**Background**

A toy maker wants a six-legged, radio-controlled battle robot, a walking spider that fires soft darts. Children of eight and up fight indoor duels with it. Walking toys that must turn round before they can aim lose these duels, and players tire of them. The maker has moulding, pressing, toolmaking, decorating and assembly departments. Outside suppliers do machined, cast, sintered, formed and extruded parts, springs, motors and electronics.

**Goals**

- Walk where its head looks, in any direction, at 50 mm/s or more on a hard floor.
- Lift its feet at least 25 mm in mid-step, to clear rug edges and scattered toys.
- Turn endlessly either way, a full turn in 6 s or less.
- Carry twelve soft darts, fire them singly, and empty itself within 15 s. The player loads all twelve by hand.
- Raise its aim from level to at least 20° by remote control.
- Notice darts that strike its front, and shut down after three hits.
- Let the player change the launcher without tools; a second type will follow.

**Constraints**

- 100,000 a year.
- Stands and walks inside a circle of 350 mm, and is never taller than 320 mm.
- At most 1.1 kg with cells.
- Runs on four AA cells (IEC LR6, up to 14.5 x 50.5 mm), 6 V, behind a door that needs a screwdriver.
- Answers the maker's 2.4 GHz handset.
- Dart energy at the muzzle at most 0.2 J.
- Hands will stop the legs, the turret and the launcher while the motors run. No motor may burn out and no gear may strip.
- Indoor use on hard floors and short carpet.
- Toy safety to EN 71 and ASTM F963.

---

### What a standing leg carries

With three feet down, a 1.1 kg robot puts 3.6 N on each. A foot stands about 85 mm outside its hip, so each hip needs 0.31 N·m. That number settles the drive.

| Choice | Alternative, at the brief's limits | Why it loses |
|---|---|---|
| Two cranks move all six legs | Twelve servos | 0.31 N·m takes standard servos of about 40 g: 480 g of the 1.1 kg |
| The cranks turn with the turret | A crank for each side of a fixed body | It walks only along its body, and must turn before it can go sideways |
| All electrics on the turret | Motors and cells below | Power and signals must cross an endless joint on a slip ring |
| Flywheels | Spring piston | At a fifth efficiency a 0.07 J shot costs 0.35 J, each second; the small feed motor gives 0.12 W |
| Drum | Upright stack of twelve 9 mm darts | 108 mm on a firing line at 203 mm reaches 306 mm, and 322 mm as the body rises in a step |

### One circle, six steps

A slotted cage holds the hips on a radius of 38 mm, 93 mm up. A flat frame hangs from the turret into the cage and carries two cranks of 3.5 mm throw. They circle two carriers half a turn apart, each holding the ball ends of three alternate legs. Cross slides on the cage's ribs stop the carriers from turning. When the turret turns, the plane of the circle turns with it, and so does the walk.

Each leg reads its ball's motion three ways:

- Sideways motion swings the leg: 7 x 85 / 18 = 33 mm of stride.
- Upward motion lowers the foot. The lift is 7 x 85 / 18 = 33 mm, and about 32 mm once the sliding rod is counted.
- Radial motion slides a push rod. With a stiff leg that gives only 7 mm of stride. A rocker and a link to the shin enlarge it to 7 x 9.5/6.5 x 110/30.6 = 37 mm, close to the other legs.

The price is a body that rises about 15 mm in each step, and feet that slide about 9 mm inward and back.

### Motors, gears and what lets go

**Walking.** Raising 970 g takes 9.5 N x 16 mm per radian = 0.15 N·m on the cranks. With friction and sliding feet I estimate 0.28. The 260-size motor gives 2 W at 9,600 rpm, or 2.0 mN·m. Through 4 x 4 x 5.25 x 1.6 = 134 that is 0.27 N·m before losses, so the motor slows at the worst point of each step. At 70 rpm the pace is about 80 mm/s; at 50 rpm it is still 55.

A clutch slips at about 0.47 N·m. The crank's teeth then carry 0.47 / 0.0064 = 73 N, which is 73 / (4 x 0.8 x 0.2) = 114 MPa in the ten-tooth pinion. Acetal yields near 65, so the slow walking gears are zinc.

**Turning.** A 130-size motor drives through 459:1 into a ring gear on the cage. Bearings and scrubbing feet take an estimated 0.27 N·m, and 0.38 on carpet; the clutch slips at 0.55. An acetal retainer, 1.6 mm thick, runs between cage and ring and carries the turret. The ring is ABS, because nylon can grow 0.7 % in damp air: 0.3 mm on this radius, out of only 0.35 to the turret's skirt.

**Aiming.** Another 130 motor, through 1,024:1, swings a blade under the launcher. Its tip rises 53 mm above its axle, which gives 25°. Past about 19° the launcher's weight would tip it backward, so a spring on the hinge returns it. This clutch slips at 0.11 N·m, against an estimated load of 0.037.

### Twelve darts, one at a time

The drum holds its darts on a 50 mm circle. One crank does two jobs: its pin drives a pusher, and a finger opposite steps the drum by 30° while the pusher rests. A sprung ball holds each step. A home switch stops the crank with both clear, so a hand can turn the drum to load it.

Two 26 mm flywheels stand 33 mm apart and squeeze a 9 mm dart into 7 mm. At the intended 12,000 rpm the rims run at 16.3 m/s, which gives a 0.5 g dart 0.07 J. At the motors' rated 17,000 rpm it would be 23 m/s and 0.13 J. The 0.2 J limit can't rest on the controller alone: before release the motors must be wound slower, so that unloaded wheels on fresh cells stay well under 20,800 rpm. How fast they then recover between darts has to be tested.

### Materials and moulds

At 100,000 a year, and at least six of each leg piece, nearly everything plastic is injection moulded.

| Pieces | Material | Process | What it asks of the shape |
|---|---|---|---|
| Cage, turret, thighs, shins, head, launcher shells, ring gear | ABS | injection moulding | 1.6 mm main walls, 1° draft, notch edges leaning 3° |
| Frame plates, yokes, push rods, shuttles, cross slides, most fast gears, flywheels | acetal | injection moulding | gates off running faces |
| Carriers, ball sockets, rockers, clutch wheels, lever | PA6 | injection moulding | bores and cups open along the draw |
| Cranks, idlers, slow walking gears | zinc | die casting | gate on a face, clear of the teeth |
| Pins and axles | C10C steel | headed or cut from wire | knurl only where pressed |
| Cell contacts | 301 stainless | stamping | flat strip, one leaf at most |
| Lenses | polycarbonate | injection moulding | glued behind the masks |
| Darts | foam, TPE tip | cut tube, moulding | glued |

Bought: six brushed motors, slide switch, two plunger switches, loudspeaker, screws, an insert and a washer for the cell door, detent ball and cells.

### Leads, assembly and service

No wire enters cage or legs. Motors and switches plug into one upright board in the turret. Two sockets look up through the cover, for the head and for the launcher. The launcher's six leads weave round two posts in its base, which take a pull off the solder joints.

Legs are built first, then the crank frame with the walking gears, then each carrier with its three legs. Cage floor and cage close round them. Retainer, ring gear and turret bowl follow, then the motors and the other turret gears, contacts, board, cover, head, cells and launcher. One captive screw opens the cell door. The launcher slides off two rails against a catch of about 14 N.

### Check against the brief

| Target | Verdict |
|---|---|
| 100,000 a year | Met: moulded, cast, headed and stamped pieces |
| 50 mm/s, where the head looks | Direction met, as the cranks turn with the turret. Speed to be tested: about 80 at 70 rpm, and 55 if the load slows the crank to 50 |
| Feet lift 25 mm | Met: about 32 |
| Endless turning, 6 s a turn | Endless: met, no wire crosses the joint. Time to be tested: 4.8 s is intended, but the motor's rated 0.24 N·m, before losses, is less than the estimated 0.27. Before release its torque curve must show 0.27 plus losses at 10 rpm, or a stronger motor must go in |
| Twelve darts in 15 s | To be tested: 12 s at 60 rpm, but the feed motor gives 16 mN·m before losses and a step needs about 14. It must still turn the crank at 48 rpm after losses, or be wound stronger |
| Hand loading | To be tested: the drum turns freely if the crank stops between 60° and 17° before straight back. About 45° is expected; if it coasts too far, the feed motor needs a brake |
| Aim to 20° | Met: 25° |
| Three hits | To be tested; the switch needs 0.35 N |
| Launcher change without tools | Met: one catch and one plug; the catch's force is to be tested |
| 350 mm circle | Met: 2 x (38 + 80 + 31.6) = 299 standing, about 310 walking |
| 320 mm high | Met: 270 with the launcher raised, 285 in mid-step |
| 1.1 kg | Met: 970 g estimated |
| Four AA cells, screwed door | Met: 29.25 mm for two cells of 14.5, 52.5 mm for 50.5 and the contacts, and one screw |
| 2.4 GHz handset | To be tested |
| 0.2 J | To be tested: 0.13 at the motors' rated speed, but unloaded wheels spin faster, and 20,800 rpm would reach 0.2 |
| Stalled motors and gears | To be tested: three clutches, thermistors on the walking and flywheel motors, a 2 A fuse; the feed drive has neither clutch nor thermistor, so the controller must cut its motor when the home switch hasn't closed again within 2 s, and its teeth must bear the stall until then |
| Hard floors and short carpet | To be tested: on carpet, turning takes an estimated 0.38 N·m, well over the motor's rated 0.24, so the choice of turning motor must cover this load too |
| EN 71, ASTM F963 | To be tested |

The weakest spot is a child who holds the body in one hand and a leg in the other. The walking clutch then lets 0.47 / 0.0035 = 134 N reach one ball. Turning the carrier, that force puts 45 N on each guide rib of the cage floor, or about 80 MPa in ABS that yields near 45. On the floor, sliding feet keep this under 15 MPa. A lower slip torque can't cure it: 45 MPa would mean 0.26 N·m, and walking takes 0.28. The guide ribs and the cross slides' forks must both be made strong enough for these 45 N before their moulds are cut. The carriers' pegs, 16 mm apart, and the slots they run in must bear more: 134 x 20 / 16 = 168 N at each peg. The model doesn't have any of the changes called for here yet: it still lacks the slower-wound flywheel motors, the feed motor's stall cut-off and teeth made to bear that stall, and the stronger guide ribs, forks, pegs and slots.

design.py (build123d, millimetres) builds the pieces and their assembly, and ends with product, the parts list, where each made piece names the folder of its shop programs. Its other words: bodies: what moves as one, the first standing still; joins: how the copies of a body hold; joints: a tree, each at 0 in the pose drawn; stops: copies that meet at the end of a range; loops: pins that close a linkage; couples: gears, screws, belts and cables; followers: pushed along until they touch; springs: their two ends; cables: drawn only; order: each copy with the way it comes from, and how far; show: about six seconds of the product at work; pushed: stays until it is moved on; yearly: how many are made in a year; spec: the ratings, loads, sizes and flows of such a product; drives: what moves each axis; tools: tool points with their payload; balances: it walks, flies, swims or balances. Part 1 of 5:

FILE: design.py
"""Six-legged radio-controlled battle spider with a twelve-dart launcher.

Two cranks in the cage circle two carriers, each of which works three legs. The cranks hang from the turret and turn
with it, so the robot walks where its head looks. Cells, motors and boards all ride on the turret.
"""

import math

from build123d import *


# ---- Pose
HEADING = -122          # way the turret faces
CRANK = 0
PITCH = 10              # launcher
DRUM_TURN = 15          # half a step

# ---- Mouldings and fastenings
ABS, ACETAL, NYLON, ZINC = "ABS", "acetal (POM)", "PA6", "zinc"
WALL = 1.6
DRAFT = 1
DEEP_DRAFT = 0.55       # ribs, posts and bores
SHUT_DRAFT = 3          # edges of notches and windows, where the mould's halves shut on each other
COVE = WALL / 2         # radius of the inside corners between walls
ROOT = 0.5              # and of the roots of ribs and posts
SLOT_PLAY = 0.3         # each way along a locating slot, for the scatter of the shrinkage
GATE_WELL = 0.5         # deep: sinks the gate's vestige under a face that runs
PLAY = 0.2              # running fit of a moulded bore
GRIP = 0.03             # seat of a knurled pin; the knurl stands 0.2 over the shank
SHAFT_GRIP = 0.015      # and of a thin one, such as a motor's shaft
SCREW_HEAD, SCREW_HEAD_H = 4.2, 1.8
PILOT, CLEAR, BOSS, WELL = 1.7, 2.4, 4.6, 4.8      # for the 2.2 tapping screw
BIG_PILOT, BIG_CLEAR, BIG_BOSS = 2.0, 2.9, 5.4      # for the 2.6 tapping screw
PIN_D, PIN_HEAD, PIN_HEAD_H = 3, 6.4, 1.8
AXLE_D, AXLE_HEAD, AXLE_HEAD_H = 2, 3.6, 0.9
KNEE_TIP, FEED_TIP = 2.4, 1.5           # knurled tips of shouldered pins: they pass the running bores untouched
LEAD_IN, DOWEL_D, DOWEL_L = 0.3, 2, 2.4

# ---- Gears
FINE, COARSE = 0.5, 0.8                 # modules
PINION_Z, WHEEL_Z, SHIFT = 10, 40, 0.3
OUTPUT_Z, WALK_OUTPUT_Z, CRANK_Z, SYNC_Z, IDLER_Z, RING_Z = 12, 10, 16, 10, 20, 86
SLOW_PINION_Z, SLOW_WHEEL_Z, SLOW_SHIFT = 8, 42, 0.4      # the third stage of the walking gears
STAGE = FINE * (PINION_Z + WHEEL_Z) / 2
WHEEL_T, PLANE_STEP, FIRST_PLANE, HUB_H = 2.3, 2.7, 2.0, 0.25
WHEEL_RECESS, WHEEL_GATE = (6, 15, 0.9), 6.4        # in a cluster gear's web: inside, outside, deep; and the gate on its floor, off the axis
CLUTCH_GATE = (2.2, 1.8)                            # the gate's well in a clutch pinion: off the axis, across
MOUNT_T = 1.5
CLUTCH_WEB, CLUTCH_R, CLUTCH_DEPTH, CLUTCH_NOTCHES, CLUTCH_FLANK = 0.85, 7.6, 0.45, 12, 7      # the flank in degrees of arc
IDLER_AXLE_L, SHORT_AXLE_L, YAW_AXLE_L, LONG_AXLE_L = 7.6, 14, 16, 20
# can: across, over the flats, long; bearing boss: across, high; shaft; rear boss: across, high
MOTORS = {"260": (24, 24, 27, 6.2, 1.6, 2, 8, 2), "130": (20, 15, 25, 6.2, 1.6, 2, 8, 1.8), "030": (15.5, 12, 18.6, 4.8, 1.2, 1.5, 4.8, 1)}
SHAFT_OUT, FLY_SHAFT_OUT, PINION_END = 4.3, 6, 4.2
TAG_IN, TAG_H, TAG_ROOM, CAN_GAP = 3, 1.6, 2.4, 0.4        # solder tags on a motor's end cap; room behind it, and round the can
MOTOR_TAPS, MOTOR_TAP_DEPTH, MOTOR_TURN = [(8.5, 0), (-8.5, 0)], 3.2, 31        # M2, in the face of the 260

# ---- Legs: X outward and Y up from the hip axle; the shin's sizes are from the knee
LEGS = 6
HIP_R, HIP_Z = 38, 93
THIGH_W, THIGH_NECK_W = 12, 6.1         # half widths
THIGH_ROOT = [(-4, -16.6), (5, -17.4, 14), (10, -14.7, 3), (55, -14.7), (62, -8), (62, 6), (56, 13.8), (18.2, 14.2, 1), (10.5, 22.6, 21),
              (-1.5, 23.2), (-4, 13)]
THIGH_CHEEK = [(-3.9, -16.5), (5, -17.3, 14), (10, -14.6, 3), (51, -14.6), (56, -8), (56, 5.5), (51.5, 13.7), (18.1, 14.1, 1), (10.4, 22.5, 21),
               (-1.4, 23.1), (-3.9, 13)]
THIGH_NECK = [(48, -14.2), (56, -15.8, 5), (80, -20, 20), (95, -18.5, 4), (96, -10, 4), (87, 2, 8), (85.5, 23, 5.4), (74.5, 23, 5.4), (73, 13, 2), (48, 13.2)]
KNEE = (80, 17)
SHIN_PIN = (3, -30.5)
KNEE_SLOT = (-17, 21)                   # arc of the slot for the shin's lower pin
THIGH_SCREWS = [(22, -9)]
THIGH_DOWELS, SHIN_DOWELS = [(4, -11), (66, 6)], [(20, -12), (15.5, -84)]
THIGH_STUD = (49, -8)
STUD_D, STUD_H = 3.6, 1.0
ROCKER_AT, ROCKER_UP, ROCKER_DOWN, ROCKER_T, ROCKER_NOSE = (41, 1), 6.5, 9.5, 4, 4.4
ROCKER_POST, ROCKER_HUB, ROCKER_SEAT = 5.4, 8, 4
ROD_Y, ROD_H, ROD_T, ROD_TAIL_T, ROD_GUIDES = 7.5, 6, 4, 7, (-3.2, 29)
BALL_R, BALL_D, BALL_NECK = 20, 6, 3.4
LINK_T, LINK_W, LINK_EYE = 2.1, 4.4, 6.2
LINK_L = 41
SHIN = [(-16, -28), (0.5, -35.5, 6), (10, -68, 150), (5.4, -109.9, 4), (14.2, -109.9, 4), (30, -66, 220), (31.6, -19.5, 3), (24, 2.5, 9),
        (3, 12.2, 22), (-16, 5)]
SHIN_BACK = [(-24, -39), (1.8, -39), (-2.6, -33.5, 4), (-1.4, -7, 6), (-5, 2, 4), (-4.4, 6.2), (-7.6, 6.2), (-7.6, 16), (-24, 16)]
SHIN_W, SHIN_TAPER, SHIN_EDGE = 8.9, 1.35, 2.2      # half width at the knee, its taper in degrees, edge radius
SHIN_SEAT, SHIN_RIM, SHIN_GAP = 9.2, 2.2, THIGH_NECK_W + 0.15
SHIN_SCREWS = [(9.8, -42), (14.8, -71)]
SHIN_STUD = (2.4, -15.5)
SHIN_WINDOWS, SHIN_WINDOW_W = [(-78, -71.5), (-95.5, -90)], 3.7
# flames: root x, root y, length, lean
FLAMES = [(12, -14, 17, 2), (17, -16, 17, 6), (22, -19, 15, 12), (10.5, -34, 17, -2), (15.5, -36, 18, 0), (20.5, -38, 19, 2), (25.5, -40, 19, 2),
          (15, -58, 19, 0), (19.5, -60, 19, -3), (23.8, -60, 17, -5), (11, -66, 18, 8), (19.8, -80, 17, -8), (11.8, -92, 16, 2), (15.5, -95, 17, -7)]
FLAME_W, FLAME_H = 2.8, 0.3
YOKE_W, YOKE_BAR, YOKE_TOP_BAR, YOKE_T, YOKE_PEG = 14.4, 2, 4, 2.5, 3.6
HIP_PIN_L = 2 * YOKE_W

# ---- Cage
CAGE_R, FLOOR_Z, CAGE_Z0, CAGE_Z1, DECK_Z, RIM_Z = 43, 71, 73, 122, 123.8, 125.5
POST_R, POST_WING, POST_RIB = 39.2, 5.4, 4.2
CAGE_BORE = 32.6
SPIGOT_D, SPIGOT_H = 4.2, 1                                 # on the end of each post
GUIDES, GUIDE_R, GUIDE_T, GUIDE_H = (-30, 150), 27.2, 2, 12.5       # the two posts whose ribs guide the cross slides
RING_Z0, RING_Z1, RING_R = 125.7, 128.7, 41.8
RETAINER_R0, RETAINER_R1, RETAINER_SCREW_R = 27.2, 35.6, 30
RETAINER_SCREWS, RETAINER_PAD = (-50, 95, 195), 258
PIVOT_D, PIVOT_Z, PIVOT_DEPTH, FLOOR_RIB_H = 4.2, 77.4, 1.7, 4      # the post on which the crank frame stands

# ---- Crank frame and carriers
THROW = 3.5
BALL_Z = HIP_Z + ROD_Y
CRANK_SPAN = COARSE * (CRANK_Z + SYNC_Z) / 2
CRANK_T, JOURNAL_D = 4, 10.6
FRAME_IN, FRAME_OUT, FRAME_W = 2.2, 3.8, 7
SHUTTLE_IN, SHUTTLE_OUT, SHUTTLE_W = 4.1, 6.6, 3.5
DISC_Z, FLANGE_T, CARRIER_T, CROSS_T, KEEPER_T = 12.4, 1.5, 2.2, 1.5, 3       # above the balls
DISC_R, FLANGE_R, CARRIER_R, BRIM_R = 16.4, 18.3, 20.6, 21
CROSS_PEG, CROSS_PEG_D, FORK_R, FORK_W = (22, 8), 2.4, 32.5, 3.2
DISC_SLOT = [(-11, -8, 3), (13.6, -8, 5), (13.6, SHUTTLE_IN, 1), (-11, SHUTTLE_IN, 1)]
KEEPER_SCREWS, KEEPER_SEAT = [(11.4, 7.6), (-11.4, 7.6), (-8, -11.4), (3, -13.2)], 1.5
SOCKET_R, SOCKET_FLAT, SOCKET_SCREW = 4.5, 3.4, (2.4, 6.6)
CRANK_PIN_D, CRANK_PIN_HEAD, CRANK_PIN_L = 2.6, 3.8, 10
FRAME_SCREWS = [(0, 80), (-8.8, 126)]
FRAME_EAR, EAR_SEAT = (-2.5, 9.8), 0.5

# ---- Turret: X ahead and Y to its left
TURRET_R, SKIRT_Z, SEAM_Z, TOP_Z = 44, 125.8, 143, 166
FLOOR_Z0, FLOOR_Z1, CEILING_Z = 129, 129 + WALL, TOP_Z - WALL
SKIRT_COVE = 0.5                                                    # clears the ring gear's edge
BOX_Y, BOX_BACK, BOX_FRONT = 50, -22.5, 20.5
BOXES = [(29.6, 31.8), (BOX_FRONT, BOX_Y), (BOX_BACK, BOX_Y), (-30.1, 31.2)]
BOX_FOOT, BOX_SLOPE = 128.5, 0.6
RIB_PITCH, RIB_W, RIB_COUNT, RIB_GAP = 7, 4.8, 6, (144.2, 146)
SHIELD, SHIELD_DEPTH = [(-13, 168), (-13, 154), (-7, 147.5), (7, 147.5), (13, 154), (13, 168)], 0.45
SHIELD_AT = 27                                                      # degrees left of ahead
DOOR_Z0, DOOR_Z1, DOOR_SCREW = 134, 169.6, (-1, 166.9)
DOOR_Y = BOX_Y + 0.05
COVER_SCREWS, POST_TOP = [(12.3, 8.2), (-35.6, 13), (-14, -43)], 162.4
FLOOR_HOLE = [(-5.6, 4.2), (-5.6, -4.2), (1, -4.2), (1, -13.7), (8.6, -13.7), (8.6, -18.5), (18, -18.5), (20, -13.7), (23, -13.7), (23, -12), (27.8, -12),
              (27.8, -4.2), (38, -4.2), (41.3, 3), (41.3, 7), (38, 16), (32, 26), (26, 28), (19, 27), (13.4, 20), (13.4, 13), (17, 7), (17, 5.2), (9.6, 5.2), (9.6, 4.2)]
BEAM_X, BEAM_T, BEAM_TOP = -6.35, 1.4, 139.2                        # rib across the floor, between the cells
CELL_D, CELL_L, CELL_Y = 14.3, 50.3, -2.5                           # IEC LR6
CELL_X, CELL_Z = (-13.55, 1.05), (142.4, 157)
BAY_BACK, BAY_FRONT, BAY_Z, PLATE_T = -20.9, 8.4, 135.15, 1.8
STRIP_T, STRIP_HOLE, STRIP_RISE, STRIP_BEND_R = 0.2, 1.6, 2, 1.5    # contacts
STRIP_TAG, STRIP_TURN = (2.6, 7, 1.4), 232                          # solder tag: width, length, eye; the way the two tagged contacts lie
PEG_D, STAKE_D, STAKE_H = 1.5, 2.4, 0.5                             # heat stakes
# contacts, from the middle of a cell along the strip: start, the two holes, bend, tip, width, and whether it has a tag. Each leaf stands 3.75 high
# when free, and is pressed down 0.6 to 1.9 by cells of 49.2 to 50.5: 1.1 to 3.4 N, 830 MPa at most
BRIDGE = (-6.2, [(-4.3, 0), (4.3, 0)], 6.1, 17.4, 7, False)
MINUS = (-12, [(-10.4, -1.8), (-10.4, 1.8)], -8.5, 2.8, 7, True)
PLUS = (-5.8, [(-4.3, 0), (4.3, 0)], None, 6.2, 5, True)
LEAD_WAY = (-3, 159.7, 2)                                           # channel for the leads that pass the walking gears: start, height, width
SPEAKER_AT, SPEAKER_D, SPEAKER_H = (-11.6, -18.2), 20, 3.6
GRILLE, GRILLE_W = [(-6.6, 3), (-3.3, 6), (0, 7), (3.3, 6), (6.6, 3)], 1.9       # each slot across the speaker, and its reach ahead
INSERT_D, INSERT_L = 3, 4                                           # M2, for the door
CAPTIVE_D, CAPTIVE_T = 4, 0.45                                      # the washer that keeps the door's screw
SWITCH_X, SWITCH, SWITCH_TRAVEL = -41.3, (6, 12, 6), 3
BOARD_X, BOARD_Y, BOARD_Z, BOARD, BOARD_T = -24.6, -1, 147.9, (56, 29), 1.6
# plugs on the main board, as seen from behind; the first five stand on its other side
PLUGS = {"battery": (13, -9), "speaker": (22.6, -8), "elevator": (13.8, 1.2), "walk": (22.6, 2), "yaw": (22.6, 9.6), "switch": (6.4, 7),
         "launcher": (6.5, 12.2), "head": (-20, 12.2)}
TOP_PLUGS, TOP_PLUG_T = {"launcher": 13.9, "head": 9.9}, 4.8            # side-entry JST PH sockets that look up through the cover
PH_PITCH, LAUNCHER_PINS = 2, {"red": (2, 1), "blue": (3, 4), "green": (5, 6)}       # flywheels, feed, home switch: the pins of plus and of its black return
AERIAL_AT, AERIAL_L, AERIAL_X = (-22.4, -7), 31, -34.6              # a quarter wave of wire that stands behind the board
YAW_FACE, YAW_SCREWS = 138.8, [(14.4, 42.6), (34.6, -8)]
YAW_BEARINGS = (35, 117.6, -59.7)                                   # of the last axle, and from it of the motor and the middle axle

# ---- Elevator, drawn in front view: X to the turret's left, Y up, Z ahead
LIFT_MOTOR, LIFT_FACE = (-4, 155.3), 52.2
CASE = [(9.5, 143.05), (9.5, 167.6, 5), (-30.8, 167.6, 9), (-30.8, 143.05)]
CASE_BACK, CASE_FRONT, CASE_WALL = 36.8, 55, 1.4
NOSE_END, NOSE_BOX, NOSE_ROUND, NOSE_DOME = 81, (23.2, 15), 18.4, (13, 3)
NOSE_SCREWS, NOSE_TUBE = [(5.2, 165), (-17.9, 151)], 11.6
CASE_SCREWS = [NOSE_SCREWS[0], (-26, 146)]
CASE_FEET, FOOT_Z, FOOT_T, FOOT_W = [(31.2, -15.8), (25.8, -15.8)], 135.6, 1.8, 8.8
CASE_LEADS, CASE_BOSS = (6.9, 148.6), 1.8
BLADE = [(0, -5), (4.9, 9.2), (22, 10.4, 60), (38.4, 8.6, 40)]
BLADE_TIP, BLADE_TIP_R, LEVER_RANGE = (50, -1.4), 3.2, (-2, 96)       # from one end of its slot to the other
BLADE_DIMPLE = (27, 2.6)
BLADE_GATE = (21, 3)                                            # on the blade's back, where it runs clear of the gear case

# ---- Launcher: X along the line of fire from the drum's face, Z up from its underside
HINGE_AT, HINGE = (-21, -30, 170.5), (-43.4, -9.9)                  # on the turret, and on the launcher
SPRING_WIRE, SPRING_R, SPRING_COILS, SPRING_PITCH, SPRING_Y, SPRING_LEG, SPRING_SET = 0.7, 2, 4, 0.75, 4.6, 11, 32       # return spring
CRADLE = [(-70, 5), (-70, -1), (-45, -13.6), (0, -13.6), (0, 5)]
CRADLE_ENDS, CRADLE_RAMP, CRADLE_W = (-66, -9), -31, 10
RAIL_END, RAIL_W, RAIL_T, HOOKS = -40, 2.5, 1.6, [(-64.5, -57.5), (-47.5, -40)]       # either launcher of the set slides onto the cradle's rails
TONGUE, BARB = (-69.5, -51, 8), 0.7                                  # the catch in the base's floor: tip, root, width
PLAN = [(47, 17, 2), (36.6, 17), (36.6, 33.4, 15), (-60, 27)]
TAIL = [(-101, 27, 3), (-101, -15, 3), (-73.4, -15), (-73.4, -27, 3)]       # the feed stands behind it
HOUSING = [(46.9, 12.4, 2), (42.4, 16.9, 2), (36.5, 16.9), (36.5, 33.2, 15), (3.4, 31.2, 13)]
BASE_H, BASE_WALL, DECK_H, HOUSING_H = 8, 2.2, 9.6, 26.8
GUARD, GUARD_RIB = (-12, -4, 25.8, 30, 29), 1.4                      # the ribbed posts beside the drum: x, x, y, y, height
MUZZLE_RIB = (36, 37.4, 11)                                          # x, x, y
DECK_SCREWS, PEG = [(47.5, 16.5), (47.5, -16.5), (-46, 24), (-46, -24)], (16, 17)
MUZZLE_R, MUZZLE_Z, MUZZLE_END = 8, 21.5, 63
FLY_AT, FLY_D, FLY_Z = (20.5, 16.5), 26, (19.8, 24.9)
TOWER_R, TOWER_H, CAP_D, CAP_H, TOWER_EAR = 9.4, 46.8, 14, 49.4, (28.4, 33.5, 2.2)
TOWER_WINDOWS, TOWER_WINDOW_W, EAR_W, DUCT_W = (30, 150), 6.4, 7.4, 3.6
DUCT_LANE = 1.2                                                      # between the three leads in the duct
DRUM_Z, DRUM_D, DRUM_L, DARTS, DART_CIRCLE, FACE_T = 47.5, 64, 60, 12, 25, 2
RECESS_D, RECESS_DEPTH, TUBE_D, FIN_X, FIN_R, SLOT_L, SLOT_W = 26, 8, 13.4, 21.5, 34, 20, 4.6
DART_D, DART_BORE, DART_L, TIP_D, TIP_L, DART_BACK = 9, 3.6, 54.5, 7.6, 6, 59
CHAMBER_D, LIP_R = 9.75, 22                                          # the chamber narrows to 8.65 and grips the foam; a lip stops it
DETENT_R, DETENT_BALL, DETENT_SEAT, DETENT_SPRING = 9, 4, (3, 4.3), (3.8, 0.3, 7.5, 12)       # spring: across, wire, fitted, free
INDEX_R, INDEX_D, INDEX_L, INDEX_WHEEL_D = 14, 2.4, 6, 35
DRUM_AXLE_L, AXLE_SEAT, DRUM_NOSE = 77, -73, 1.7                     # the axle stands in the feed cover and in a lug of the motor cover
DWELL, MID_STEP = 55, 16                                             # degrees of the feed crank from straight back: the pusher rests; the drum is half a step on
FINGER_R, FEED_PEGS = 13.6, [(0, 4.2), (0, -4.2)]
FEED_AT, FEED_THROW, FEED_FACE, FEED_BEARINGS = (-77, 5.6), 13, 46, (215, 150)
FEED_SCREWS, FEED_CAP_SCREW = [(-75.6, -22.4), (-103.2, -4), (-103.2, 22.4)], (-97.3, 1.5)
FEED_REAR, FEED_W, FEED_STEP = -100.8, 26.7, (-73.1, -50, -19.5, 19)              # the step: x, x, y, height
FLY_LEADS, FEED_LEADS, BASE_LEADS, LEAD_HOLE = (7.2, 8), (-95.8, -7.6), (-76, 19), 4.4
RELIEF_Y, RELIEF_BEND, RELIEF_Z = 13, 3.5, 5.4                       # the leads weave round two posts in the base: their row, radius, height
HOME_AT, HOME_LEADS = (-99, 8.6, 14), (-95.6, 8.6)                   # the back of the switch that the pusher closes

# ---- Head, drawn in side view: X ahead, Y up from the turret's top, Z out from its middle
HEAD_Y = 31
# each facet body: rows of (Z, outline)
PLINTH = [(0, [(-29, 0), (53.5, 0), (53.5, 6.6), (-29, 6.6)]), (12, [(-29, 0), (53, 0), (53, 6.6), (-29, 6.6)]),
          (20, [(-29, 0), (46, 0), (46, 6.6), (-29, 6.6)]), (24.5, [(-29, 0), (30, 0), (30, 6.6), (-29, 6.6)])]
JAW = [(0, [(-28, 0.3), (50, 0.3), (42, 25), (-28, 25)]), (21, [(-27.8, 0.3), (33, 0.3), (19, 25), (-26, 25)])]
SNOUT = [(0, [(20, 0.6), (52.4, 0.6), (52.4, 16), (47, 30), (41, 37.4), (20, 37.4)]), (4, [(20, 0.6), (50.6, 0.6), (50.6, 16), (44.6, 27), (38, 31), (20, 31)]),
         (9, [(20, 0.6), (42, 0.6), (34, 24), (20, 24)])]
JOWL_AT, JOWL_ALONG, JOWL_OUT = (40.5, 15.5, 19.8), (11.4, -17.4, -2.2), (0.46, 0.19, 0.88)
JOWL = [(-13.6, -3.9), (10, -3.9), (13.4, 0), (10.6, 3.9), (-10.4, 3.9)]        # on that plane
SKULL = [(0, [(-27, 20), (34, 20), (34, 52.6), (-27, 52.6)]), (20.4, [(-24, 20), (14.3, 20), (14.3, 52.6), (-24, 52.6)])]
TEMPLE = [(0, [(14.8, 25.4), (20, 34.6), (12.6, 48), (-3, 57), (-31, 47.6), (-3, 33)]),
          (18, [(14.8, 25.4), (20, 34.6), (12.6, 48), (-3, 57), (-31, 47.6), (-3, 33)]), (25, [(14.2, 27), (11, 41), (-2.6, 54.4), (-30, 47.6), (-2.6, 34.4)])]
TEMPLE_VENT = [(13.2, 40), (17, 34.8), (14.6, 31)]
NAPE = [(0, [(8, 45), (6, 62), (-14, 69.8), (-27, 69), (-33, 56), (-31.4, 45)]), (12, [(8, 45), (4, 60), (-13, 69.4), (-26, 68.6), (-32.4, 56), (-31.2, 45)]),
        (21, [(4, 45), (-2, 57.4), (-14.6, 67.4), (-23, 66.8), (-30, 52), (-30, 45)]), (24.2, [(-4, 45), (-4, 54.6), (-15, 56.6), (-28, 49), (-28, 45)])]
HELMET = [(40.4, 48), (35.6, 53), (21, 60.4), (3, 67.2), (-16, 70.6), (-27, 66), (-30, 55), (-24, 42), (-6, 38), (14, 44.2), (32, 44.6)]
HELMET_POLE, HELMET_W = (-4, 51), 23.6
CRESTS = [(14, 63.2, 22), (-1, 68.2, 16), (-16, 70.6, 2)]              # x, y, slope
SIDE_CREST = ((4.6, 61.7, 16.1), (0.3, 0.79, 0.54), 13)                # the middle of its top, the way that faces, slope
EARS = {"upper": ((-18, 62), 9, 23.6), "lower": ((-15.7, 31), 12, 22)}      # place, diameter, seat
POD_AT, POD_SEAT, POD_PEGS, POD_RIBS = (-11, 14.5), 21, (-10.6, 8), (-12, -4, 4, 12)
LOUVRES = (13, 17.4, 21.8)
BAR_L, BAR_W = 16.6, 4.8
HEAD_TAB, TAB_L, TAB_T = (25.8, 8.6), 6, 2.4                         # the head's one screw, which stays in the open
HEAD_HOOK, HOOK_W, HEAD_SLIDE = (-16, -12), 6, 2.2                   # and the hook that its floor slides under
HOOK_WINDOW = (HEAD_HOOK[1], HEAD_HOOK[1] + HEAD_SLIDE + 0.2, HEAD_Y - HOOK_W / 2 - 0.3, HEAD_Y + HOOK_W / 2 + 0.3)       # for the steel under its lip
HEAD_SCREWS = [(23, 52), (-23, 53.5)]
MASK = [(0, 44.5), (10, 44.8), (21.4, 46.4), (15.3, 34.6), (18.8, 26.6), (8.6, 26.6), (5, 32.6), (0, 38.6)]       # in front view
EYES = [[(4.4, 41.2), (9.4, 43.3, 3), (18.4, 43.8), (14.2, 37.2, 1.5), (7.6, 37.4, 3)],
        [(6, 33.2), (8.4, 34.8, 2), (12.6, 33.2, 4), (15.8, 28.2), (9.4, 28.1, 2)]]
EYE_WINDOW = [(29, 38), (29, 42.6), (18.6, 42.6), (22, 34.6), (20.6, 29), (25, 29), (27.6, 33)]
EYE_BOARD_AT, EYE_BOARD = (9, 36), (34, 14)
TARGET_AT, TARGET_T, TARGET_BLOCK = (56.5, 3.8), 2, (4.4, 8.4, 7)
HORN = [(7.4, 8), (6.4, 24), (7.2, 30), (6.7, 44.4)]                  # in front view, above the pivot
FLOWER_AT, FLOWER_R, PETAL_D = (10, 16), 5.2, 5
DETECTOR, DETECTOR_TRAVEL = (6, 4, 8, 3), 3                          # body across and high, height over the free plunger, plunger
HIT_Y, HIT_PRESSED, TARGET_SWING = 9, 0.3, 12


# ======== Features

SIDE = Rot(90, 0, 0)        # stands a piece that is drawn in side view upright
FRONT = Plane.YZ.location   # and one that is drawn in front view
SUB = Mode.SUBTRACT
SHUT_SLOPE = math.tan(math.radians(SHUT_DRAFT))


def polar(r, angle, centre=(0, 0)):
    return centre[0] + r * math.cos(math.radians(angle)), centre[1] + r * math.sin(math.radians(angle))


def spin(at, turn, z=0):
    return Pos(*at, z) * Rot(0, 0, turn)


def bearing(a, b):
    return math.degrees(math.atan2(b[1] - a[1], b[0] - a[0]))


def set_in(points, inset):
    """For each corner, counterclockwise: its place when set in by inset, the point as given, the ways in and out, and the turn."""
    if sum(a[0] * b[1] - a[1] * b[0] for a, b in zip(points, points[1:] + points[:1])) < 0:
        points = points[::-1]
    corners = [Vector(p[0], p[1]) for p in points]
    for k, (corner, point) in enumerate(zip(corners, points)):
        come, go = (corner - corners[k - 1]).normalized(), (corners[(k + 1) % len(corners)] - corner).normalized()
        turn = math.atan2(come.cross(go).Z, come.dot(go))
        yield corner + Vector(0, 0, 1).cross(come + go).normalized() * (inset / math.cos(turn / 2)), point, come, go, turn


def outline(points, inset=0, least=0.3):
    """A face through corners (x, y) or (x, y, radius), set in by inset; no radius shrinks under least."""
    stops, edges = [], []
    for corner, point, come, go, turn in set_in(points, inset):
        left = Vector(0, 0, 1).cross(come + go).normalized()
        radius = max(point[2] - inset * math.copysign(1, turn), least) if len(point) > 2 else 0
        reach = radius * abs(math.tan(turn / 2))
        crown = corner + left * math.copysign(radius / math.cos(turn / 2) - radius, turn)
        stops.append((corner - come * reach, crown if radius else None, corner + go * reach))
    for (start, crown, end), (following, _, _) in zip(stops, stops[1:] + stops[:1]):
        edges += [Edge.make_three_point_arc(start, crown, end)] if crown is not None else []
        edges.append(Edge.make_line(end, following))
    return Face(Wire(edges))


def both_sides(points):
    """Corners on one side of the X axis, followed by their mirror images."""
    return [*points, *((p[0], -p[1], *p[2:]) for p in reversed(points) if p[1])]


def block(x0, x1, y0, y1, radius=0):
    return outline([(x, y, radius) if radius else (x, y) for x, y in ((x0, y0), (x1, y0), (x1, y1), (x0, y1))])


def discs(points, d):
    return [Pos(*p) * Face(Wire.make_circle(d / 2)) for p in points]


def disc(d, at=(0, 0)):
    return discs([at], d)[0]


def bar(a, b, width):
    """A face with round ends about a and b."""
    way, r = bearing(a, b), width / 2
    arcs = [Edge.make_three_point_arc(*(polar(r, way + start + step, end) for step in (0, 90, 180))) for end, start in ((b, -90), (a, 90))]
    return Face(Wire([arcs[0], Edge.make_line(arcs[0] @ 1, arcs[1] @ 0), arcs[1], Edge.make_line(arcs[1] @ 1, arcs[0] @ 0)]))


def slot(at, datum, width):
    """Locates a peg across the line from datum, and leaves it free along that line."""
    return bar(*(polar(way * SLOT_PLAY, bearing(datum, at), at) for way in (1, -1)), width)


def merged(*faces):
    return faces[0].fuse(*faces[1:]).clean().faces()[0]


def prism(face, z0, z1, draft=DRAFT, on=Plane.XY):
    """The face extruded from z0 to z1, narrowing toward z1 by the draft."""
    solid = extrude(face, abs(z1 - z0), dir=(0, 0, 1), taper=draft, mode=Mode.PRIVATE).solid()
    return on.location * Pos(0, 0, z0) * (solid if z1 > z0 else solid.mirror(Plane.XY))


def pad(faces, z0, z1, draft=DRAFT, on=Plane.XY, mode=Mode.ADD):
    """Adds a drafted extrusion of each face to the piece being built."""
    add([prism(face, z0, z1, draft, on) for face in (faces if isinstance(faces, list) else [faces])], mode=mode)


def pocket(faces, mouth, floor, draft=DRAFT, on=Plane.XY):
    pad(faces, mouth, floor, draft, on, SUB)


def leaned(solid, at, way):
    """Trims the side that faces along X, ahead (1) or behind (-1), with a plane through at that leans back as it rises, for a shut-off."""
    return solid.split(Plane(at, z_dir=(way, 0, SHUT_SLOPE)), Keep.BOTTOM)


def coved(room, mouth, radius=COVE):
    """A room that is to be cut out of a piece, with its sharp corners rounded but for the rim at the height mouth."""
    def sharp(edge):
        middle = edge @ 0.5
        sides = [face.normal_at(middle) for face in room.faces() if any(edge.is_same(other) for other in face.edges())]
        fold = sides[0] - sides[-1]
        return abs(middle.Z - mouth) > 0.01 and sides[0].get_angle(sides[-1]) > 55 and not room.is_inside(middle + fold.normalized() * 0.05)

    return room.fillet(radius, [edge for edge in room.edges() if sharp(edge)])


def cove(part, z, radius=COVE):
    """Rounds the edges of the piece being built that lie at the height z."""
    fillet([edge for edge in part.edges() if all(abs((edge @ t).Z - z) < 0.01 for t in (0, 0.5, 1))], radius)


def rooted(rib, z):
    """A rib or a post that stands at the height z, with a fillet round its root."""
    ground = prism(disc(400), z - 1, z, 0)
    body = ground.fuse(rib).clean()
    top = body.faces().filter_by_position(Axis.Z, z - 0.01, z + 0.01).sort_by(SortBy.AREA)[-1]
    return (body.fillet(ROOT, top.inner_wires()[0].edges()) - ground).solid()


def gate_well(gate, underside):
    off, across = gate
    pocket(disc(across, (off, 0)), underside, underside + GATE_WELL, 20)


def holes(points, d, z0, z1, on=Plane.XY):
    pocket(discs(points, d), z0, z1, 0, on)


def bores(points, d, mouth, floor, on=Plane.XY):
    """Deep holes, d across at the mouth, that narrow with their core pins."""
    pocket(discs(points, d), mouth, floor, DEEP_DRAFT, on)


def lead_ins(points, d, mouth, way, size=LEAD_IN, on=Plane.XY):
    """Countersinks holes that go in from mouth along way."""
    pocket(discs(points, d + 2 * size), mouth, mouth + way * (size + 0.05), 45, on)


def peg(d, length, point):
    """A round, drafted peg on z = 0 with a cone at its tip."""
    neck = d / 2 - length * math.tan(math.radians(DEEP_DRAFT))
    return turned([(0, 0), (d / 2, 0), (neck, length - point), (neck - point, length), (0, length)])


def turned(profile):
    """A solid of revolution about Z from corners (radius, z)."""
    return Solid.revolve(Plane.XZ * outline(profile), 360, Axis.Z)


def dome(d, height, sunk=0.6):
    """A round head on z = 0 with a foot that is sunk into what carries it."""
    r = d / 2
    ball = (r * r + height * height) / (2 * height)
    half = math.asin(r / ball) / 2
    crown = Edge.make_three_point_arc((r, 0, 0), (ball * math.sin(half), 0, height - ball * (1 - math.cos(half))), (0, 0, height))
    rest = [(0, 0, height), (0, 0, -sunk), (r, 0, -sunk), (r, 0, 0)]
    return Solid.revolve(Face(Wire([crown, *(Edge.make_line(a, b) for a, b in zip(rest, rest[1:]))])), 360, Axis.Z)


def gear_face(module, teeth, shift=0.0, ring=False):
    """A 20 degree involute gear with a tooth on +X; for a ring, the room inside its teeth."""
    alpha, pitch = math.radians(20), module * teeth / 2
    base = pitch * math.cos(alpha)
    tip, root = pitch + module * (1.2 if ring else 0.9 + shift), pitch - module * (0.8 if ring else 1.2 - shift)
    thick = module * (math.pi / 2 + 2 * shift * math.tan(alpha) + (0.1 if ring else -0.1))
    involute = lambda a: math.tan(a) - a
    half = lambda r: math.degrees(thick / 2 / pitch + involute(alpha) - involute(math.acos(min(base / r, 1))))
    start = base if base > root + 0.05 else root
    flank = (start, start + 0.45 * (tip - start), tip)
    edges = []
    for k in range(teeth):
        mid, following = 360 * k / teeth, 360 * (k + 1) / teeth
        up, down = [polar(r, mid - half(r)) for r in flank], [polar(r, mid + half(r)) for r in reversed(flank)]
        gap = [down[-1], *([polar(root, mid + half(root)), polar(root, following - half(root))] if start > root else []), polar(start, following - half(start))]
        edges += [Edge.make_three_point_arc(*up), Edge.make_line(up[-1], down[0]), Edge.make_three_point_arc(*down),
                  *(Edge.make_line(a, b) for a, b in zip(gap, gap[1:]))]
    return Face(Wire(edges))


def meshed(centre, turn, teeth, other, other_teeth):
    """The turn of a gear at other that meshes with the one at centre."""
    line = bearing(centre, other)
    return line + 180 + 180 / other_teeth - (turn - line) * teeth / other_teeth


def crossing(a, ra, b, rb, hand):
    """Where a circle about a meets one about b, left (1) or right (-1) of the line from a to b."""
    gap = math.dist(a, b)
    return polar(ra, bearing(a, b) + hand * math.degrees(math.acos((ra * ra + gap * gap - rb * rb) / (2 * ra * gap))), a)


# ======== Legs. Halves are drawn in side view, parted at z = 0; side is 1 for the half that takes the screw heads.

def dowel(at, floor, side, datum=None):
    """A peg on the left half, or its socket in the right one: a slot that points to datum, if that locates the halves already."""
    if side > 0:
        socket = lambda width: slot(at, datum, width) if datum else disc(width, at)
        pad(socket(DOWEL_D + 2.4), floor + 0.3, 0, DEEP_DRAFT)
        pocket(socket(DOWEL_D + 0.1), 0, floor, DEEP_DRAFT)
        pocket(socket(DOWEL_D + 0.1 + 2 * LEAD_IN), 0, LEAD_IN + 0.05, 45)
    else:
        pad(disc(DOWEL_D + 1, at), floor + 0.3, 0, DEEP_DRAFT)
        add(Pos(*at) * Rot(180, 0, 0) * peg(DOWEL_D, DOWEL_L, 0.5))


def rod_lip():
    """Round the push rod's notch, it gives the rear wall the lean of a shut-off."""
    rear = THIGH_ROOT[0][0]
    return prism(block(rear - 0.25, rear + 1, ROD_Y - ROD_H / 2 - WALL, ROD_Y + ROD_H / 2 + WALL), 0, ROD_TAIL_T / 2 + WALL, SHUT_DRAFT)


def make_thigh(side):
    def cheek(inset, z0):
        rims = ((THIGH_ROOT, inset, z0), (THIGH_ROOT, inset + 0.1, THIGH_NECK_W - inset / 2), (THIGH_CHEEK, inset + 0.1, THIGH_W - inset))
        return Solid.make_loft([Pos(0, 0, z) * outline(points, d).outer_wire() for points, d, z in rims], ruled=True)

    inside, seat = THIGH_W - WALL, THIGH_W - 0.4
    joint = seat - 3.6                     # where the screw bosses meet
    lower_pin = math.hypot(*SHIN_PIN)
    with BuildPart() as thigh:
        add(cheek(0, 0))
        chamfer(thigh.faces().sort_by(Axis.Z)[-1].edges(), 0.7)
        pad(outline(THIGH_NECK), 0, THIGH_NECK_W)
        add(coved(cheek(WALL, -1), -1), mode=SUB)
        add(coved(prism(outline(THIGH_NECK, WALL), 0, THIGH_NECK_W - WALL), 0), mode=SUB)
        # Guide for the push rod, seats of hip axle, rocker pin and knee
        pad(block(ROD_GUIDES[1] - 0.7, ROD_GUIDES[1] + 0.7, 1.5, 13.2), inside + 0.3, 0, DEEP_DRAFT)
        add(rod_lip())
        for x, thick in zip(ROD_GUIDES, (ROD_TAIL_T, ROD_T)):
            pocket(block(x - 2, x + 2, ROD_Y - ROD_H / 2 - 0.15, ROD_Y + ROD_H / 2 + 0.15), 0, thick / 2 + 0.15, DEEP_DRAFT)
        pad(disc(6.4), inside + 0.3, 4, DEEP_DRAFT)
        pad(disc(6.6, ROCKER_AT), inside + 0.3, ROCKER_T / 2 + 0.15, DEEP_DRAFT)
        pad(outline(THIGH_NECK, WALL / 2) & block(72, 90, KNEE[1] - 3.4, 25), THIGH_NECK_W - 1, 0, DEEP_DRAFT)
        for at, floor in zip(THIGH_DOWELS, (inside, THIGH_NECK_W - WALL)):
            dowel(at, floor, side)
        bores([(0, 0)], PIN_D + PLAY + 0.08, 4, THIGH_W)
        lead_ins([(0, 0)], PIN_D + PLAY - 0.08, *((THIGH_W, -1) if side > 0 else (4, 1)))
        bores([KNEE], PIN_D + PLAY + 0.06, 0, THIGH_NECK_W)
        track = Edge.make_three_point_arc(*(polar(lower_pin, a - 90, KNEE) for a in (KNEE_SLOT[0], 0, KNEE_SLOT[1])))
        pocket(Face(track.offset_2d(PIN_D / 2 + 0.25)), THIGH_NECK_W + 1, THIGH_NECK_W - WALL - 0.1, 0)
        add(Pos(*THIGH_STUD, THIGH_W) * dome(STUD_D, STUD_H))
        if side > 0:
            pad(block(ROCKER_AT[0] - 6, ROCKER_AT[0] + 6, -8.4, -7.2), inside + 0.3, ROCKER_T / 2 + LINK_T + 0.6, DEEP_DRAFT)
            pad(discs(THIGH_SCREWS, BOSS + 0.6), inside + 0.3, joint, DEEP_DRAFT)
            holes(THIGH_SCREWS, WELL, seat, THIGH_W)
            holes(THIGH_SCREWS, CLEAR, 0, THIGH_W)
            bores([ROCKER_AT], PIN_D + 0.42, ROCKER_T / 2, THIGH_W)
        else:
            pad(discs(THIGH_SCREWS, BOSS + 0.4), inside + 0.3, -joint, DEEP_DRAFT)
            bores(THIGH_SCREWS, PILOT + 0.1, -joint, inside - 2)
            add([Pos(*THIGH_SCREWS[0], THIGH_W) * dome(STUD_D, STUD_H), Pos(*ROCKER_AT, THIGH_W) * dome(PIN_HEAD, PIN_HEAD_H)])
            # The rocker's post, and two ribs that keep the link's far eye over the slot
            add(Pos(*ROCKER_AT, ROCKER_T / 2 + 0.15) * Rot(180, 0, 0) * peg(ROCKER_POST, ROCKER_T + 0.3, 0.2))
            bores([ROCKER_AT], PIN_D + 0.38, -ROCKER_T / 2 - 0.15, THIGH_W - 2 - ROCKER_SEAT)
            holes([ROCKER_AT], PIN_D - GRIP, 0, THIGH_W - 1.5)
            fan = outline([KNEE, *(polar(45, a - 90, KNEE) for a in KNEE_SLOT)]) & outline(THIGH_NECK, WALL / 2)
            ribs = fan - disc(2 * lower_pin - LINK_EYE - 2.8, KNEE) - (disc(2 * lower_pin + LINK_EYE + 0.4, KNEE) - disc(2 * lower_pin - LINK_EYE - 0.4, KNEE))
            pad(list(ribs.faces()), THIGH_NECK_W - WALL + 0.1, 2)
            mirror(about=Plane.XY, mode=Mode.REPLACE)
    return thigh.part


def make_thigh_right():
    return make_thigh(1)


def make_thigh_left():
    return make_thigh(-1)


SHIN_FLANK = Plane((0, 0, SHIN_W)).rotated((SHIN_TAPER, 0, 0))


def shin_width(y):
    return SHIN_W + y * math.tan(math.radians(SHIN_TAPER))


def flame(x, y, length, lean):
    """One tongue of the shin's relief."""
    spine = [(0.9 * math.sin(2 * math.pi * t) * (1 if round(x) % 2 else -1), length * t, FLAME_W / 2 * w) for t,
             w in ((0, 0.3), (0.2, 1), (0.45, 0.85), (0.7, 0.6), (1, 0.25))]
    sides = [Edge.make_spline([(u + hand * w, v) for u, v, w in spine]) for hand in (1, -1)]
    return Pos(x, y) * Rot(0, 0, lean) * Face(Wire([*sides, *(Edge.make_line(sides[0] @ end, sides[1] @ end) for end in (0, 1))]))


def shin_back():
    """Opens the back for the thigh."""
    return prism(outline(SHIN_BACK, -0.4), SHIN_W + 2, -1, SHUT_DRAFT)


def shin_rooms():
    """The hollow, the notch for the thigh's lower end, and the two windows."""
    hollow = prism(outline(SHIN, SHIN_RIM, 1), 0, SHIN_W + 2).split(SHIN_FLANK.offset(-WALL), Keep.BOTTOM)
    return [coved(hollow, 0), prism(block(-6, 6.2, -39.6, -27), 0, SHIN_GAP + 0.1, SHUT_DRAFT),
            *(prism(block(0, 32, *window), 0, SHIN_WINDOW_W, SHUT_DRAFT) for window in SHIN_WINDOWS)]


def make_shin(side):
    pins = [(0, 0), SHIN_PIN]
    with BuildPart() as shin:
        pad(outline(SHIN), 0, SHIN_W + 2)
        split(bisect_by=SHIN_FLANK, keep=Keep.BOTTOM)
        fillet(shin.faces().sort_by(Axis.Z)[-1].edges(), SHIN_EDGE)
        add([*shin_rooms(), shin_back()], mode=SUB)
        pad([flame(*f) for f in FLAMES], -0.5, FLAME_H, 0, SHIN_FLANK)
        add(SHIN_FLANK * Pos(*SHIN_STUD) * dome(STUD_D, STUD_H))
        pad(discs(pins, PIN_HEAD + 0.5), SHIN_GAP, SHIN_SEAT, 0)
        for at in SHIN_SCREWS:
            seat = shin_width(at[1]) - 0.3
            if side > 0:
                pad(disc(BOSS + 0.6, at), seat - 0.5, seat - 3.4, DEEP_DRAFT)
                holes([at], WELL, seat, SHIN_SEAT)
                holes([at], CLEAR, 0, SHIN_SEAT)
            else:
                pad(disc(BOSS + 0.3, at), seat - 0.5, 3.4 - seat, DEEP_DRAFT)
                bores([at], PILOT + 0.05, 3.4 - seat, seat - 1.2)
                add(SHIN_FLANK * Pos(*at) * dome(STUD_D, STUD_H))
        for at in SHIN_DOWELS:
            dowel(at, shin_width(at[1]) - WALL, side, pins[0])
        if side > 0:
            # The knee's pin locates the halves; the lower pin and the dowels stand in slots that point to it
            pocket([disc(PIN_D + 0.05), slot(SHIN_PIN, pins[0], PIN_D + 0.05)], 0, SHIN_SEAT, 0)
        else:
            add([Pos(*at, SHIN_SEAT) * dome(PIN_HEAD, PIN_HEAD_H) for at in pins])
            holes(pins, KNEE_TIP - GRIP, 0, SHIN_SEAT + 0.4)
            mirror(about=Plane.XY, mode=Mode.REPLACE)
    return shin.part


def make_shin_right():
    return make_shin(1)


def make_shin_left():
    return make_shin(-1)


def make_yoke():
    """The frame that swings in the cage's window, drawn in front view about the hip axle."""
    bottom, top, inner = CAGE_Z0 - HIP_Z + 0.5, CAGE_Z1 - HIP_Z - 0.5, YOKE_W - YOKE_BAR
    with BuildPart() as yoke:
        for way in (1, -1):
            pad(block(-YOKE_W, YOKE_W, bottom, top, 1), 0, way * YOKE_T)
            pocket(block(-inner, inner, bottom + YOKE_BAR, top - YOKE_TOP_BAR, 0.5), way * YOKE_T, 0)
        ear = outline(both_sides([(-3.6, 2), (-2, 5.5), (2, 5.5), (3.6, 2)]))
        pad([ear], inner + 0.1, YOKE_W - 0.1, 0, Plane.ZY)
        pad([ear], -inner - 0.1, -YOKE_W + 0.1, 0, Plane.ZY)
        holes([(0, 0)], PIN_D + 0.05, 0, YOKE_W, Plane.YZ)
        holes([(0, 0)], PIN_D - GRIP, 0, -YOKE_W, Plane.YZ)
        for end, way in ((top, 1), (bottom, -1)):
            pad(disc(2 * YOKE_T - 0.1), end - way * 0.5, end + way * 0.35, 0, Plane.ZX)
            add(Pos(0, end) * Rot(-90 * way, 0, 0) * peg(YOKE_PEG, 3.3, 1.1))
    return yoke.part


def make_push_rod():
    """Slides in the thigh; its ball sits in a carrier, and the rocker's nose in a pocket at its other end."""
    ball, fork, gap = BALL_R - HIP_R, ROCKER_AT[0], ROCKER_NOSE / 2 + 0.1
    half, end, floor = ROD_H / 2, fork + gap + 2.6, ROCKER_T / 2 + 0.15
    neck = [(ball + 1.6, BALL_NECK / 2), (ball + 2.5, BALL_NECK / 2), (ball + 4.7, 2.1)]
    side = [(ball + 8, half), *neck[::-1], *((x, -y) for x, y in neck), (ball + 8, -half), (fork - 8, -half), (fork - 5, -2.1), (end, -2.1), (end, 4.2, 1),
            (fork - 5, 4.2), (fork - 6.5, half)]
    plan = [*neck, (ball + 9.5, ROD_TAIL_T / 2), (ball + 21, ROD_TAIL_T / 2), (ROD_GUIDES[1] - 6, ROD_T / 2), (end + 1, ROD_T / 2)]
    with BuildPart() as rod:
        for way in (1, -1):
            add(prism(outline(side), 0, way * ROD_TAIL_T, DEEP_DRAFT) & prism(outline(both_sides(plan)), -5, 5, 0, Plane.XZ))
            pocket(bar((ball + 11, 0), (ROD_GUIDES[1] - 9, 0), 1.8), way * ROD_TAIL_T / 2, way * 0.8, 3)
        pad(block(fork - gap - 2.6, end - 0.05, -2.05, 4.1, 1), 0.1 - ROD_T / 2, -floor - 1.8, DEEP_DRAFT)
        pocket(block(fork - gap, fork + gap, -4, 2.4, 0.8), -floor, ROD_T, -DEEP_DRAFT)
        with Locations((ball, 0)):
            Sphere(BALL_D / 2, rotation=(0, -90, 0))
        holes([(ball, 0)], 1.5, -BALL_D, BALL_D)
    return rod.part


def make_rocker():
    """Reverses and enlarges the push rod's travel."""
    nose, foot = (0, ROCKER_UP), (0, -ROCKER_DOWN)
    with BuildPart() as rocker:
        side = merged(disc(ROCKER_HUB), disc(ROCKER_NOSE, nose), block(-1.2, 1.2, 0, ROCKER_UP), bar((0, 0), foot, 5))
        for way in (1, -1):
            pad(side, 0, way * ROCKER_T / 2, 0)
        add(Pos(*foot) * peg(PIN_D, ROCKER_T / 2 + LINK_T + 0.5, LEAD_IN))
        holes([(0, 0)], ROCKER_POST + PLAY, -ROCKER_T, ROCKER_T)
        lead_ins([(0, 0)], ROCKER_POST + PLAY, -ROCKER_T / 2, 1)
    return rocker.part


def make_link():
    """From the rocker's peg to the shin's lower pin."""
    eyes, low = [(0, 0), (LINK_L, 0)], ROCKER_T / 2 + 0.2
    with BuildPart() as link:
        pad(merged(block(0, LINK_L, -LINK_W / 2, LINK_W / 2), *discs(eyes, LINK_EYE)), low, low + LINK_T, 0)
        pad(disc(LINK_EYE - 0.2, eyes[1]), low, -low - LINK_T, DEEP_DRAFT)
        holes(eyes, PIN_D + PLAY, -10, 10)
        lead_ins(eyes[1:], PIN_D + PLAY, low + LINK_T, -1, 0.5)
    return link.part


def headed_pin(*sizes):
    """A cold-headed pin, knurled where it is pressed in; the face under the head lies on z = 0."""
    with BuildPart() as pin:
        add(turned(pin_profile(*sizes)))
    return pin.part

def pin_profile(d, length, head, height, tip=None, shank=None):
    """With a thinner tip, the shank ends in a shoulder that stops the press and sets the end float."""
    r, rim, end = d / 2, head / 2, (tip or d) / 2
    shoulder = [(end, -shank), (r, -shank)] if tip else []
    return [(0, -length), (end - LEAD_IN, -length), (end, LEAD_IN - length), *shoulder, (r, 0), (rim, 0), (rim, 0.3 * height), (0.8 * rim, 0.65 * height),
            (0.45 * rim, 0.92 * height), (0, height)]


KNEE_PIN = (PIN_D, 2 * SHIN_SEAT, PIN_HEAD, PIN_HEAD_H, KNEE_TIP, SHIN_SEAT + SHIN_GAP)
ROCKER_PIN = (PIN_D, 2 * THIGH_W - 2, PIN_HEAD, PIN_HEAD_H)
CRANK_FACE, CRANK_PIN_SEAT = FRAME_OUT + 0.1, SHUTTLE_OUT + 0.3
CRANK_PIN = (CRANK_PIN_D, CRANK_PIN_L, CRANK_PIN_HEAD, AXLE_HEAD_H, AXLE_D, CRANK_PIN_SEAT - CRANK_FACE)


def axle_profile(d, length):
    r = d / 2
    return [(0, 0), (r - 0.2, 0), (r, 0.2), (r, length - LEAD_IN), (r - LEAD_IN, length), (0, length)]


def axle(d, length):
    """A pin without a head, knurled near z = 0."""
    with BuildPart() as pin:
        add(turned(axle_profile(d, length)))
    return pin.part


def make_hip_pin():
    return axle(PIN_D, HIP_PIN_L)


def make_idler_axle():
    return axle(AXLE_D, IDLER_AXLE_L)


def make_short_axle():
    return axle(AXLE_D, SHORT_AXLE_L)


def make_yaw_axle():
    return axle(AXLE_D, YAW_AXLE_L)


def make_long_axle():
    return axle(AXLE_D, LONG_AXLE_L)


def make_knee_pin():
    return headed_pin(*KNEE_PIN)


def make_rocker_pin():
    return headed_pin(*ROCKER_PIN)


def make_crank_pin():
    return headed_pin(*CRANK_PIN)


# ======== Cage

HIPS = [360 * k / LEGS for k in range(LEGS)]
POSTS = [a + 180 / LEGS for a in HIPS]
PEG_HOLES = [polar(HIP_R, a) for a in HIPS]


def guide_ribs(root, tip, reach):
    """Two ribs, pointed at their free ends, on which a cross slide rides up and down and to and fro."""
    neck = tip + math.copysign(1.5, root - tip)
    slim = abs(root - neck) * math.tan(math.radians(DEEP_DRAFT))
    corners = both_sides([(GUIDE_R, GUIDE_T / 2), (reach, GUIDE_T / 2)])
    for angle in GUIDES:
        pad(Rot(0, 0, angle) * outline(corners), root, neck, DEEP_DRAFT)
        pad(Rot(0, 0, angle) * outline(corners, slim), neck, tip, 15)


def make_cage():
    """The top plate with its six posts."""
    posts = [polar(POST_R, a) for a in POSTS]
    wing = outline(both_sides([(POST_R + 0.4, POST_WING), (CAGE_R - 0.6, POST_WING), (CAGE_R - 0.6, POST_RIB - 0.7), (CAGE_R - 1.3, POST_RIB - 1.1),
                               (CAGE_R - 1.3, 2.4), (CAGE_R - 0.1, 2)]))
    with BuildPart() as cage:
        pad(disc(2 * CAGE_R + 2), CAGE_Z1, RIM_Z)
        pocket(disc(2 * RING_R + 0.8), RIM_Z, DECK_Z)
        holes([(0, 0)], 2 * CAGE_BORE, CAGE_Z1, DECK_Z)
        pad([Rot(0, 0, a) * merged(wing, disc(BIG_BOSS + 0.5, (POST_R, 0))) for a in POSTS], CAGE_Z1, CAGE_Z0, 0.55)
        add([Pos(*at, CAGE_Z0) * Rot(180, 0, 0) * peg(SPIGOT_D, SPIGOT_H, LEAD_IN) for at in posts])
        guide_ribs(CAGE_Z1, CAGE_Z1 - GUIDE_H, POST_R - 1.4)
        holes(PEG_HOLES, YOKE_PEG + PLAY, CAGE_Z1, DECK_Z)
        lead_ins(PEG_HOLES, YOKE_PEG + PLAY, CAGE_Z1, 1)
        bores(posts, BIG_PILOT + 0.1, CAGE_Z0 - SPIGOT_H, CAGE_Z0 + 21)
        bores(posts, PILOT + 0.1, DECK_Z, DECK_Z - 18)
    return cage.part


def make_cage_floor():
    posts = [polar(POST_R, a) for a in POSTS]
    with BuildPart() as floor:
        pad(disc(2 * CAGE_R), CAGE_Z0, FLOOR_Z, 3)
        pad(discs(posts, BIG_BOSS + 0.4), FLOOR_Z + 0.5, FLOOR_Z - 1)
        pad([Rot(0, 0, a) * block(6, POST_R - 2, -0.6, 0.6) for a in POSTS], FLOOR_Z, FLOOR_Z - 0.8)
        # The crank frame's pivot, on a ribbed hub
        pad([Rot(0, 0, a) * block(5.8, POST_R - 3.4, -0.8, 0.8) for a in POSTS], CAGE_Z0, CAGE_Z0 + FLOOR_RIB_H, DEEP_DRAFT)
        pad(disc(13), CAGE_Z0, PIVOT_Z - PIVOT_DEPTH - 0.4)
        add(Pos(0, 0, CAGE_Z0) * peg(PIVOT_D, PIVOT_Z - 0.03 - CAGE_Z0, 0.5))
        bores([(0, 0)], 1.8, FLOOR_Z, PIVOT_Z - 1.8)
        guide_ribs(CAGE_Z0 + FLOOR_RIB_H, 2 * BALL_Z - CAGE_Z1 + GUIDE_H, POST_R - 3.5)
        pad([Rot(0, 0, a) * block(GUIDE_R - 0.05, POST_R - 3.3, -GUIDE_T / 2 - 0.05, GUIDE_T / 2 + 0.05) for a in GUIDES], CAGE_Z0, CAGE_Z0 + FLOOR_RIB_H, DEEP_DRAFT)
        holes(PEG_HOLES, YOKE_PEG + PLAY, FLOOR_Z, CAGE_Z0)
        lead_ins(PEG_HOLES, YOKE_PEG + PLAY, CAGE_Z0, -1)
        # One spigot locates the cage; the others stand in slots that point to it
        pocket([disc(SPIGOT_D + 0.1, posts[0]), *(slot(at, posts[0], SPIGOT_D + 0.1) for at in posts[1:])], CAGE_Z0, CAGE_Z0 - SPIGOT_H - 0.1, 0)
        holes(posts, BIG_CLEAR, FLOOR_Z - 1, CAGE_Z0)
    return floor.part


RING_SCREWS = [polar(POST_R, a) for a in POSTS[::2]]
RING_SEAT = RING_Z1 - 2


def make_ring_gear():
    """Screwed to the cage; it traps the turret's retainer, and the yaw pinion rolls in it."""
    with BuildPart() as ring:
        pad(disc(2 * RING_R), RING_Z1, DECK_Z)
        pocket(disc(2 * RING_R - 3), DECK_Z, RING_Z0)
        pad([Rot(0, 0, a) * block(RETAINER_R1 + 0.4, RING_R - 0.6, -3.4, 3.4, 1) for a in POSTS[::2]], RING_Z0, DECK_Z)
        pocket(gear_face(COARSE, RING_Z, ring=True), RING_Z0, RING_Z1, 0)
        pocket([Rot(0, 0, a) * bar((POST_R, 0), (RING_R + 2, 0), WELL) for a in POSTS[::2]], RING_Z1, RING_SEAT, 0)
        holes(RING_SCREWS, CLEAR, DECK_Z, RING_Z1)
    return ring.part


# ======== Carriers, drawn about the middle of the three balls

CARRIER_Z0 = DISC_Z + FLANGE_T + 0.1
KEEPER_Z0 = CARRIER_Z0 + CARRIER_T + 0.1
SOCKET_ROOF, SOCKET_SEAT, SOCKET_TOP = BALL_D / 2 + 0.1, 3.2, 5
SOCKET_SCREWS = both_sides([SOCKET_SCREW])
CROSS_PEGS = both_sides([CROSS_PEG])


def make_shuttle():
    """Hangs on one crank pin and forks over the other, which keeps it upright; a carrier turns on its round journal."""
    with BuildPart() as shuttle:
        pad(disc(2 * FLANGE_R), DISC_Z, DISC_Z + FLANGE_T, 0)
        pad(disc(2 * DISC_R), DISC_Z, KEEPER_Z0, 0)
        pocket(outline(DISC_SLOT), KEEPER_Z0, DISC_Z, DEEP_DRAFT)
        pocket([block(way * 3.6, way * 8.6, SHUTTLE_OUT + 0.4, 12.2, 1) for way in (1, -1)], KEEPER_Z0, DISC_Z + FLANGE_T)
        pad(block(-SHUTTLE_W - 0.25, SHUTTLE_W + 0.25, SHUTTLE_IN - 0.1, SHUTTLE_OUT + 0.1), DISC_Z + 1, -CRANK_SPAN - 3, 0.55)
        gusset = prism(outline([(SHUTTLE_OUT - 1, DISC_Z + 1), (11.4, DISC_Z + 1), (SHUTTLE_OUT - 0.2, -5), (SHUTTLE_OUT - 1, -5)]), -5, 5, 0, Plane.YZ)
        add([prism(block(way * 2.15, way * 3.5, SHUTTLE_OUT - 0.6, 12), DISC_Z + 0.2, -6, DEEP_DRAFT) & gusset for way in (1, -1)])
        pad(discs(KEEPER_SCREWS, BOSS), DISC_Z, DISC_Z - 0.8, 0)
        holes([(0, CRANK_SPAN)], CRANK_PIN_D + 0.12, -SHUTTLE_OUT - 0.2, 0, Plane.XZ)
        pocket(block(-CRANK_PIN_D / 2 - 0.08, CRANK_PIN_D / 2 + 0.08, 0, 10), -CRANK_SPAN - 3, 1.6 - CRANK_SPAN, 0.55)
        holes(KEEPER_SCREWS, PILOT, DISC_Z - 1, KEEPER_Z0)
    return shuttle.part


def make_keeper():
    """Holds the carrier on its journal, and under its brim the cross slide."""
    brim, top = KEEPER_Z0 + CROSS_T + 0.1, KEEPER_Z0 + KEEPER_T
    with BuildPart() as keeper:
        pad(disc(2 * FLANGE_R), brim, KEEPER_Z0, 0)
        pad(disc(2 * BRIM_R), brim, top, 0)
        pocket(outline(DISC_SLOT), KEEPER_Z0, top, 0)
        # Room for the two lowest walking wheels, the idler and the frame
        pocket(block(6, BRIM_R + 1, -8, -5), top, top - 1.65, 0)
        wheel = block(6.5, BRIM_R + 1, -13.5, -10.5)
        pocket(wheel, top, top - 1.2, 0)
        pocket(wheel - disc(2 * FLANGE_R), top, brim, 0)
        pocket(block(-12.6, 15.2, -4.2, SHUTTLE_IN, 1), top, top - 1.2, 0)
        holes(KEEPER_SCREWS, BOSS, KEEPER_Z0 + KEEPER_SEAT, top)
        holes(KEEPER_SCREWS, CLEAR, KEEPER_Z0, top)
    return keeper.part
